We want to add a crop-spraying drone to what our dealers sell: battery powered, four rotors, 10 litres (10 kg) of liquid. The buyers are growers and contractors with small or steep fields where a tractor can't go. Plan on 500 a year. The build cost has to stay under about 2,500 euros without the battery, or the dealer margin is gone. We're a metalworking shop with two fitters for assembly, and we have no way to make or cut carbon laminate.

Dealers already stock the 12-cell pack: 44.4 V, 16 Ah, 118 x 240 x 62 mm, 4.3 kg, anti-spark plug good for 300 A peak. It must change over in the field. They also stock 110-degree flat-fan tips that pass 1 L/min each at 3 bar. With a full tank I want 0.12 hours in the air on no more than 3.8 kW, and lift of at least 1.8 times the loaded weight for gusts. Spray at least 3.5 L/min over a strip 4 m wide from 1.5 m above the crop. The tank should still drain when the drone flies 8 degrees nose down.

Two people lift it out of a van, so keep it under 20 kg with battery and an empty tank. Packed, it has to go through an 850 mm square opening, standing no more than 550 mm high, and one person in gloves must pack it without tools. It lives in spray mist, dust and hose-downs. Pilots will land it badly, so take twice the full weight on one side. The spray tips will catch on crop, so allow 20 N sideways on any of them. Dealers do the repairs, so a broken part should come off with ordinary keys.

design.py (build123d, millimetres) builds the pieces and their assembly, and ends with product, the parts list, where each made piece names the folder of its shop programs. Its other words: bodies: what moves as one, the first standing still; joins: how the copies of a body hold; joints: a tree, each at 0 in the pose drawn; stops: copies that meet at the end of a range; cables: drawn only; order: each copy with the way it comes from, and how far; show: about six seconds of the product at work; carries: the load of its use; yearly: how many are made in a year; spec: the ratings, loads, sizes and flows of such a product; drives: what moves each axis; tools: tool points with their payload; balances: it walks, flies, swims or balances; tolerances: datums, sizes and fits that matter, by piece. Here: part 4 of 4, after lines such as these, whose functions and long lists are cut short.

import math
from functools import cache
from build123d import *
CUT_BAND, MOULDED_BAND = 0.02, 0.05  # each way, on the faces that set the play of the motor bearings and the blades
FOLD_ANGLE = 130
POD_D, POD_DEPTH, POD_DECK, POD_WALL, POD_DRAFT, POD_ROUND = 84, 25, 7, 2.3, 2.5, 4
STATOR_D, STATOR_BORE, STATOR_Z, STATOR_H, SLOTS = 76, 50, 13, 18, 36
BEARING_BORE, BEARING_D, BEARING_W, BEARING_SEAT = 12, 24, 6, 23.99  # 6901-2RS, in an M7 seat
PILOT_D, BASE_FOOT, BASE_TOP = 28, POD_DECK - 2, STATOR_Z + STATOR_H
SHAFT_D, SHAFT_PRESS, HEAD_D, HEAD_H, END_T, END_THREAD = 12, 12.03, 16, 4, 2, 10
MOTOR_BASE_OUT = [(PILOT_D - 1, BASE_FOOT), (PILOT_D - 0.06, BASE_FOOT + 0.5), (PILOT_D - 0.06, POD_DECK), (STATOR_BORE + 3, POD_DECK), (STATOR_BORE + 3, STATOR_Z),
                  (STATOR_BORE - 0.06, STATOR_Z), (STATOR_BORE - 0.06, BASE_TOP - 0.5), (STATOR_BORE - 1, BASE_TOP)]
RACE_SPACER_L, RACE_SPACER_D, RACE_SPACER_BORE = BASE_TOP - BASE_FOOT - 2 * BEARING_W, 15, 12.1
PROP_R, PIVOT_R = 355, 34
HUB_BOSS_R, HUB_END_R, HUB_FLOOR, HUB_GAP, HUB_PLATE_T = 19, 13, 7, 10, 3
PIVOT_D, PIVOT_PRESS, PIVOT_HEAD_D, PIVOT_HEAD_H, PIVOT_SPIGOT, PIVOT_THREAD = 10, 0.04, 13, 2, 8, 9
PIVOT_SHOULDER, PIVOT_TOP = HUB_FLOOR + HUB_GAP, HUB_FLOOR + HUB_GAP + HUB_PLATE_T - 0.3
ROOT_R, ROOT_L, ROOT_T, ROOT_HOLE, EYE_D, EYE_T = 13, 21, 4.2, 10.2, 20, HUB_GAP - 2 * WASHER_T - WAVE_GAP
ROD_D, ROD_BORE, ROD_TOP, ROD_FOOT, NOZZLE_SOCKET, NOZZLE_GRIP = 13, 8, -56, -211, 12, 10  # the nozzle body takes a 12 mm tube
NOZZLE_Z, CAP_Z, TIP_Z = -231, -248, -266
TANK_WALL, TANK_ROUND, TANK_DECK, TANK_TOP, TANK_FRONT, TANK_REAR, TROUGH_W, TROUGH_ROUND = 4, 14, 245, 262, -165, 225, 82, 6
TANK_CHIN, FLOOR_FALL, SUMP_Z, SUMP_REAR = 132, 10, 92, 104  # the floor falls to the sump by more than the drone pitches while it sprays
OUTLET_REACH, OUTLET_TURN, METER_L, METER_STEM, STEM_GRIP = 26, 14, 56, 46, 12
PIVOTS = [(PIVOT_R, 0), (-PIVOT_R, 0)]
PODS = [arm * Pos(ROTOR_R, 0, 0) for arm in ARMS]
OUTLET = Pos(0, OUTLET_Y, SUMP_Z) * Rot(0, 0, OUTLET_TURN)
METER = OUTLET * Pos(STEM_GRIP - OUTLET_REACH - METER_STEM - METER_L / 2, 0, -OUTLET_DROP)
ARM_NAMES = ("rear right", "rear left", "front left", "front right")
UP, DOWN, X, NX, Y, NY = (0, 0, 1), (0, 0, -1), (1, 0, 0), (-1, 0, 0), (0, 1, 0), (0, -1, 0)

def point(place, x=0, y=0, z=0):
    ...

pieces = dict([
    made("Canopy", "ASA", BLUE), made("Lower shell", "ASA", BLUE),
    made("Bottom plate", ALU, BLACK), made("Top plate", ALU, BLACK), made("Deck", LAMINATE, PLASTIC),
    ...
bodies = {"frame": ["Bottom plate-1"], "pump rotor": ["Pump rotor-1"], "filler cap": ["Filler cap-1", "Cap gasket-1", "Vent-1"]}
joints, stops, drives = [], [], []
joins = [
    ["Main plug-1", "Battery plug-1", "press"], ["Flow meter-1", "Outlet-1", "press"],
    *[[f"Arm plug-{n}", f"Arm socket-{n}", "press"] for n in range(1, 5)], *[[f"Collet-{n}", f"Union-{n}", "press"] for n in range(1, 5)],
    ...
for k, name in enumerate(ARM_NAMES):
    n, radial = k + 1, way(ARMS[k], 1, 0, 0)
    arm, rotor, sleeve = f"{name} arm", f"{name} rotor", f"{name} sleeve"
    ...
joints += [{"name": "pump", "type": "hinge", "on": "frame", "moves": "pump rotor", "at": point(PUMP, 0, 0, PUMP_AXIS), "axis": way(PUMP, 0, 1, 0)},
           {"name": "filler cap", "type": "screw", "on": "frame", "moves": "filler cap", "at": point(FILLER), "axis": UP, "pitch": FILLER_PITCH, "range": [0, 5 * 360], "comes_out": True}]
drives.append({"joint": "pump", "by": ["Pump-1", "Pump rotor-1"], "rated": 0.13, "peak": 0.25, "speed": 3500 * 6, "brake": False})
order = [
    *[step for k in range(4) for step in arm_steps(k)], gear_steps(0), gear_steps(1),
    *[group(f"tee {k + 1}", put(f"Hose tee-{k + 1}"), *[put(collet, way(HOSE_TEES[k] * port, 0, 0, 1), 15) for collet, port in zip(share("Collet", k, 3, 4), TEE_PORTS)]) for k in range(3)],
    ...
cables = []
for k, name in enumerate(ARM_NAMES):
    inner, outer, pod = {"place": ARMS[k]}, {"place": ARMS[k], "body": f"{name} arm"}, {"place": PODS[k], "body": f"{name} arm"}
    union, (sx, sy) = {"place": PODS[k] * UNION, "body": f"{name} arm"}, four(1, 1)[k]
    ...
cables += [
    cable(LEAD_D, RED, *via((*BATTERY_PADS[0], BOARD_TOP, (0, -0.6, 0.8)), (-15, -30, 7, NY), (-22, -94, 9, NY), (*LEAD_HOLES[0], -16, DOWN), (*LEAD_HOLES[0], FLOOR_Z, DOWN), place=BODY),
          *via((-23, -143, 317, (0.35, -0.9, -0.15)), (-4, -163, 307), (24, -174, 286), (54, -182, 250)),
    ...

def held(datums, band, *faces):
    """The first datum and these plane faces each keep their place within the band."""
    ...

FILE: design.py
tolerances = {
    # The race spacer matches the shoulders of the motor base, so that the end screw clamps the inner rings and not the balls.
    "Motor base": held([[STATOR_BORE / 2, 0, POD_DECK], [0, MOTOR_BASE_OUT[5][0] / 2, STATOR_Z + STATOR_H / 2]], CUT_BAND,
                       *[[BEARING_D / 2 - 1, 0, z] for z in (BASE_FOOT + BEARING_W, BASE_TOP - BEARING_W)]),
    "Race spacer": held([[RACE_SPACER_D / 2 - 1, 0, 0], [RACE_SPACER_BORE / 2, 0, RACE_SPACER_L / 2]], CUT_BAND, [RACE_SPACER_D / 2 - 1, 0, RACE_SPACER_L]),
    # Hub, pin and eye set the wave washer's gap, so that it never goes solid and the blade always swings out.
    "Prop hub": held([[HUB_BOSS_R, 0, 0], [HEAD_D / 2, 0, HUB_FLOOR], [PIVOT_R, PIVOT_D / 2, HUB_FLOOR - 1]], CUT_BAND,
                     [PIVOT_R, EYE_D / 2 - 1, HUB_FLOOR], [HUB_BOSS_R - 1, 0, PIVOT_SHOULDER], *[[x, PIVOT_D / 2 + 1, PIVOT_HEAD_H] for x, _ in PIVOTS]),
    "Pivot pin": held([[PIVOT_D / 2 + 1, 0, PIVOT_HEAD_H], [(PIVOT_D + PIVOT_PRESS) / 2, 0, HUB_FLOOR / 2]], CUT_BAND, [PIVOT_SPIGOT / 2 + 0.3, 0, PIVOT_SHOULDER]),
    **{blade: held([[EYE_D / 2 - 1, 0, -EYE_T / 2], [ROOT_HOLE / 2, 0, 0]], MOULDED_BAND, [EYE_D / 2 - 1, 0, EYE_T / 2]) for blade in ("CCW blade", "CW blade")},
}

FLIGHT_TURNS = 8
rotors = [f"{name} rotor" for name in ARM_NAMES]
stow = {joint: value for j in joints if j["name"].endswith("fold") for joint, value in j["after"].items()}
show = [
    {"light": True, "seconds": 0.3},
    {"move": {**{rotor: 360 * FLIGHT_TURNS + stow[rotor] for rotor in rotors}, "pump": 360 * FLIGHT_TURNS}, "seconds": 3.5, "steady": True},
    {"move": {joint: value for joint, value in stow.items() if joint not in rotors}, "seconds": 1.5},
    {"move": {f"{name} fold": FOLD_ANGLE for name in ARM_NAMES}, "seconds": 1.7},
]

product = {
    "name": "Four-rotor 10 litre crop-spraying drone", "yearly": 500,
    "pieces": pieces, "bodies": bodies, "joins": joins, "joints": joints, "stops": stops, "drives": drives, "cables": cables, "order": order, "show": show,
    "tolerances": tolerances,
    "balances": True,  # it flies
    "tools": [{"on": "Tank-1", "at": [0, 0, (TANK_CHIN + TANK_DECK) / 2], "payload_kg": 10}],
    "carries": [{"on": ["Tank-1"], "newtons": 100}],
    # Mass, power and flight time are estimates from drones of this class; the mass is with battery, tank empty, and a carbon frame; as made here, in aluminium, it is 1.5 kg more.
    "spec": {"grams": 16600, "volts": 44.4, "watts": 3800, "run_hours": 0.12,
             "loads": [{"on": "Pod top-1", "newtons": 150, "way": UP, "at": point(PODS[0], 0, 0, POD_DECK)}],
             "flows": [{"of": "water", "bar": 0, "in": point(OUTLET, 0, 0, 1), "out": point(METER, -METER_L / 2 + 2), "bore": 8},
                       {"of": "water", "bar": 3.5, "in": point(PODS[0], 0, 0, ROD_FOOT - 2), "out": point(PODS[0], 0, 0, TIP_Z + 1), "bore": 1}]},
}
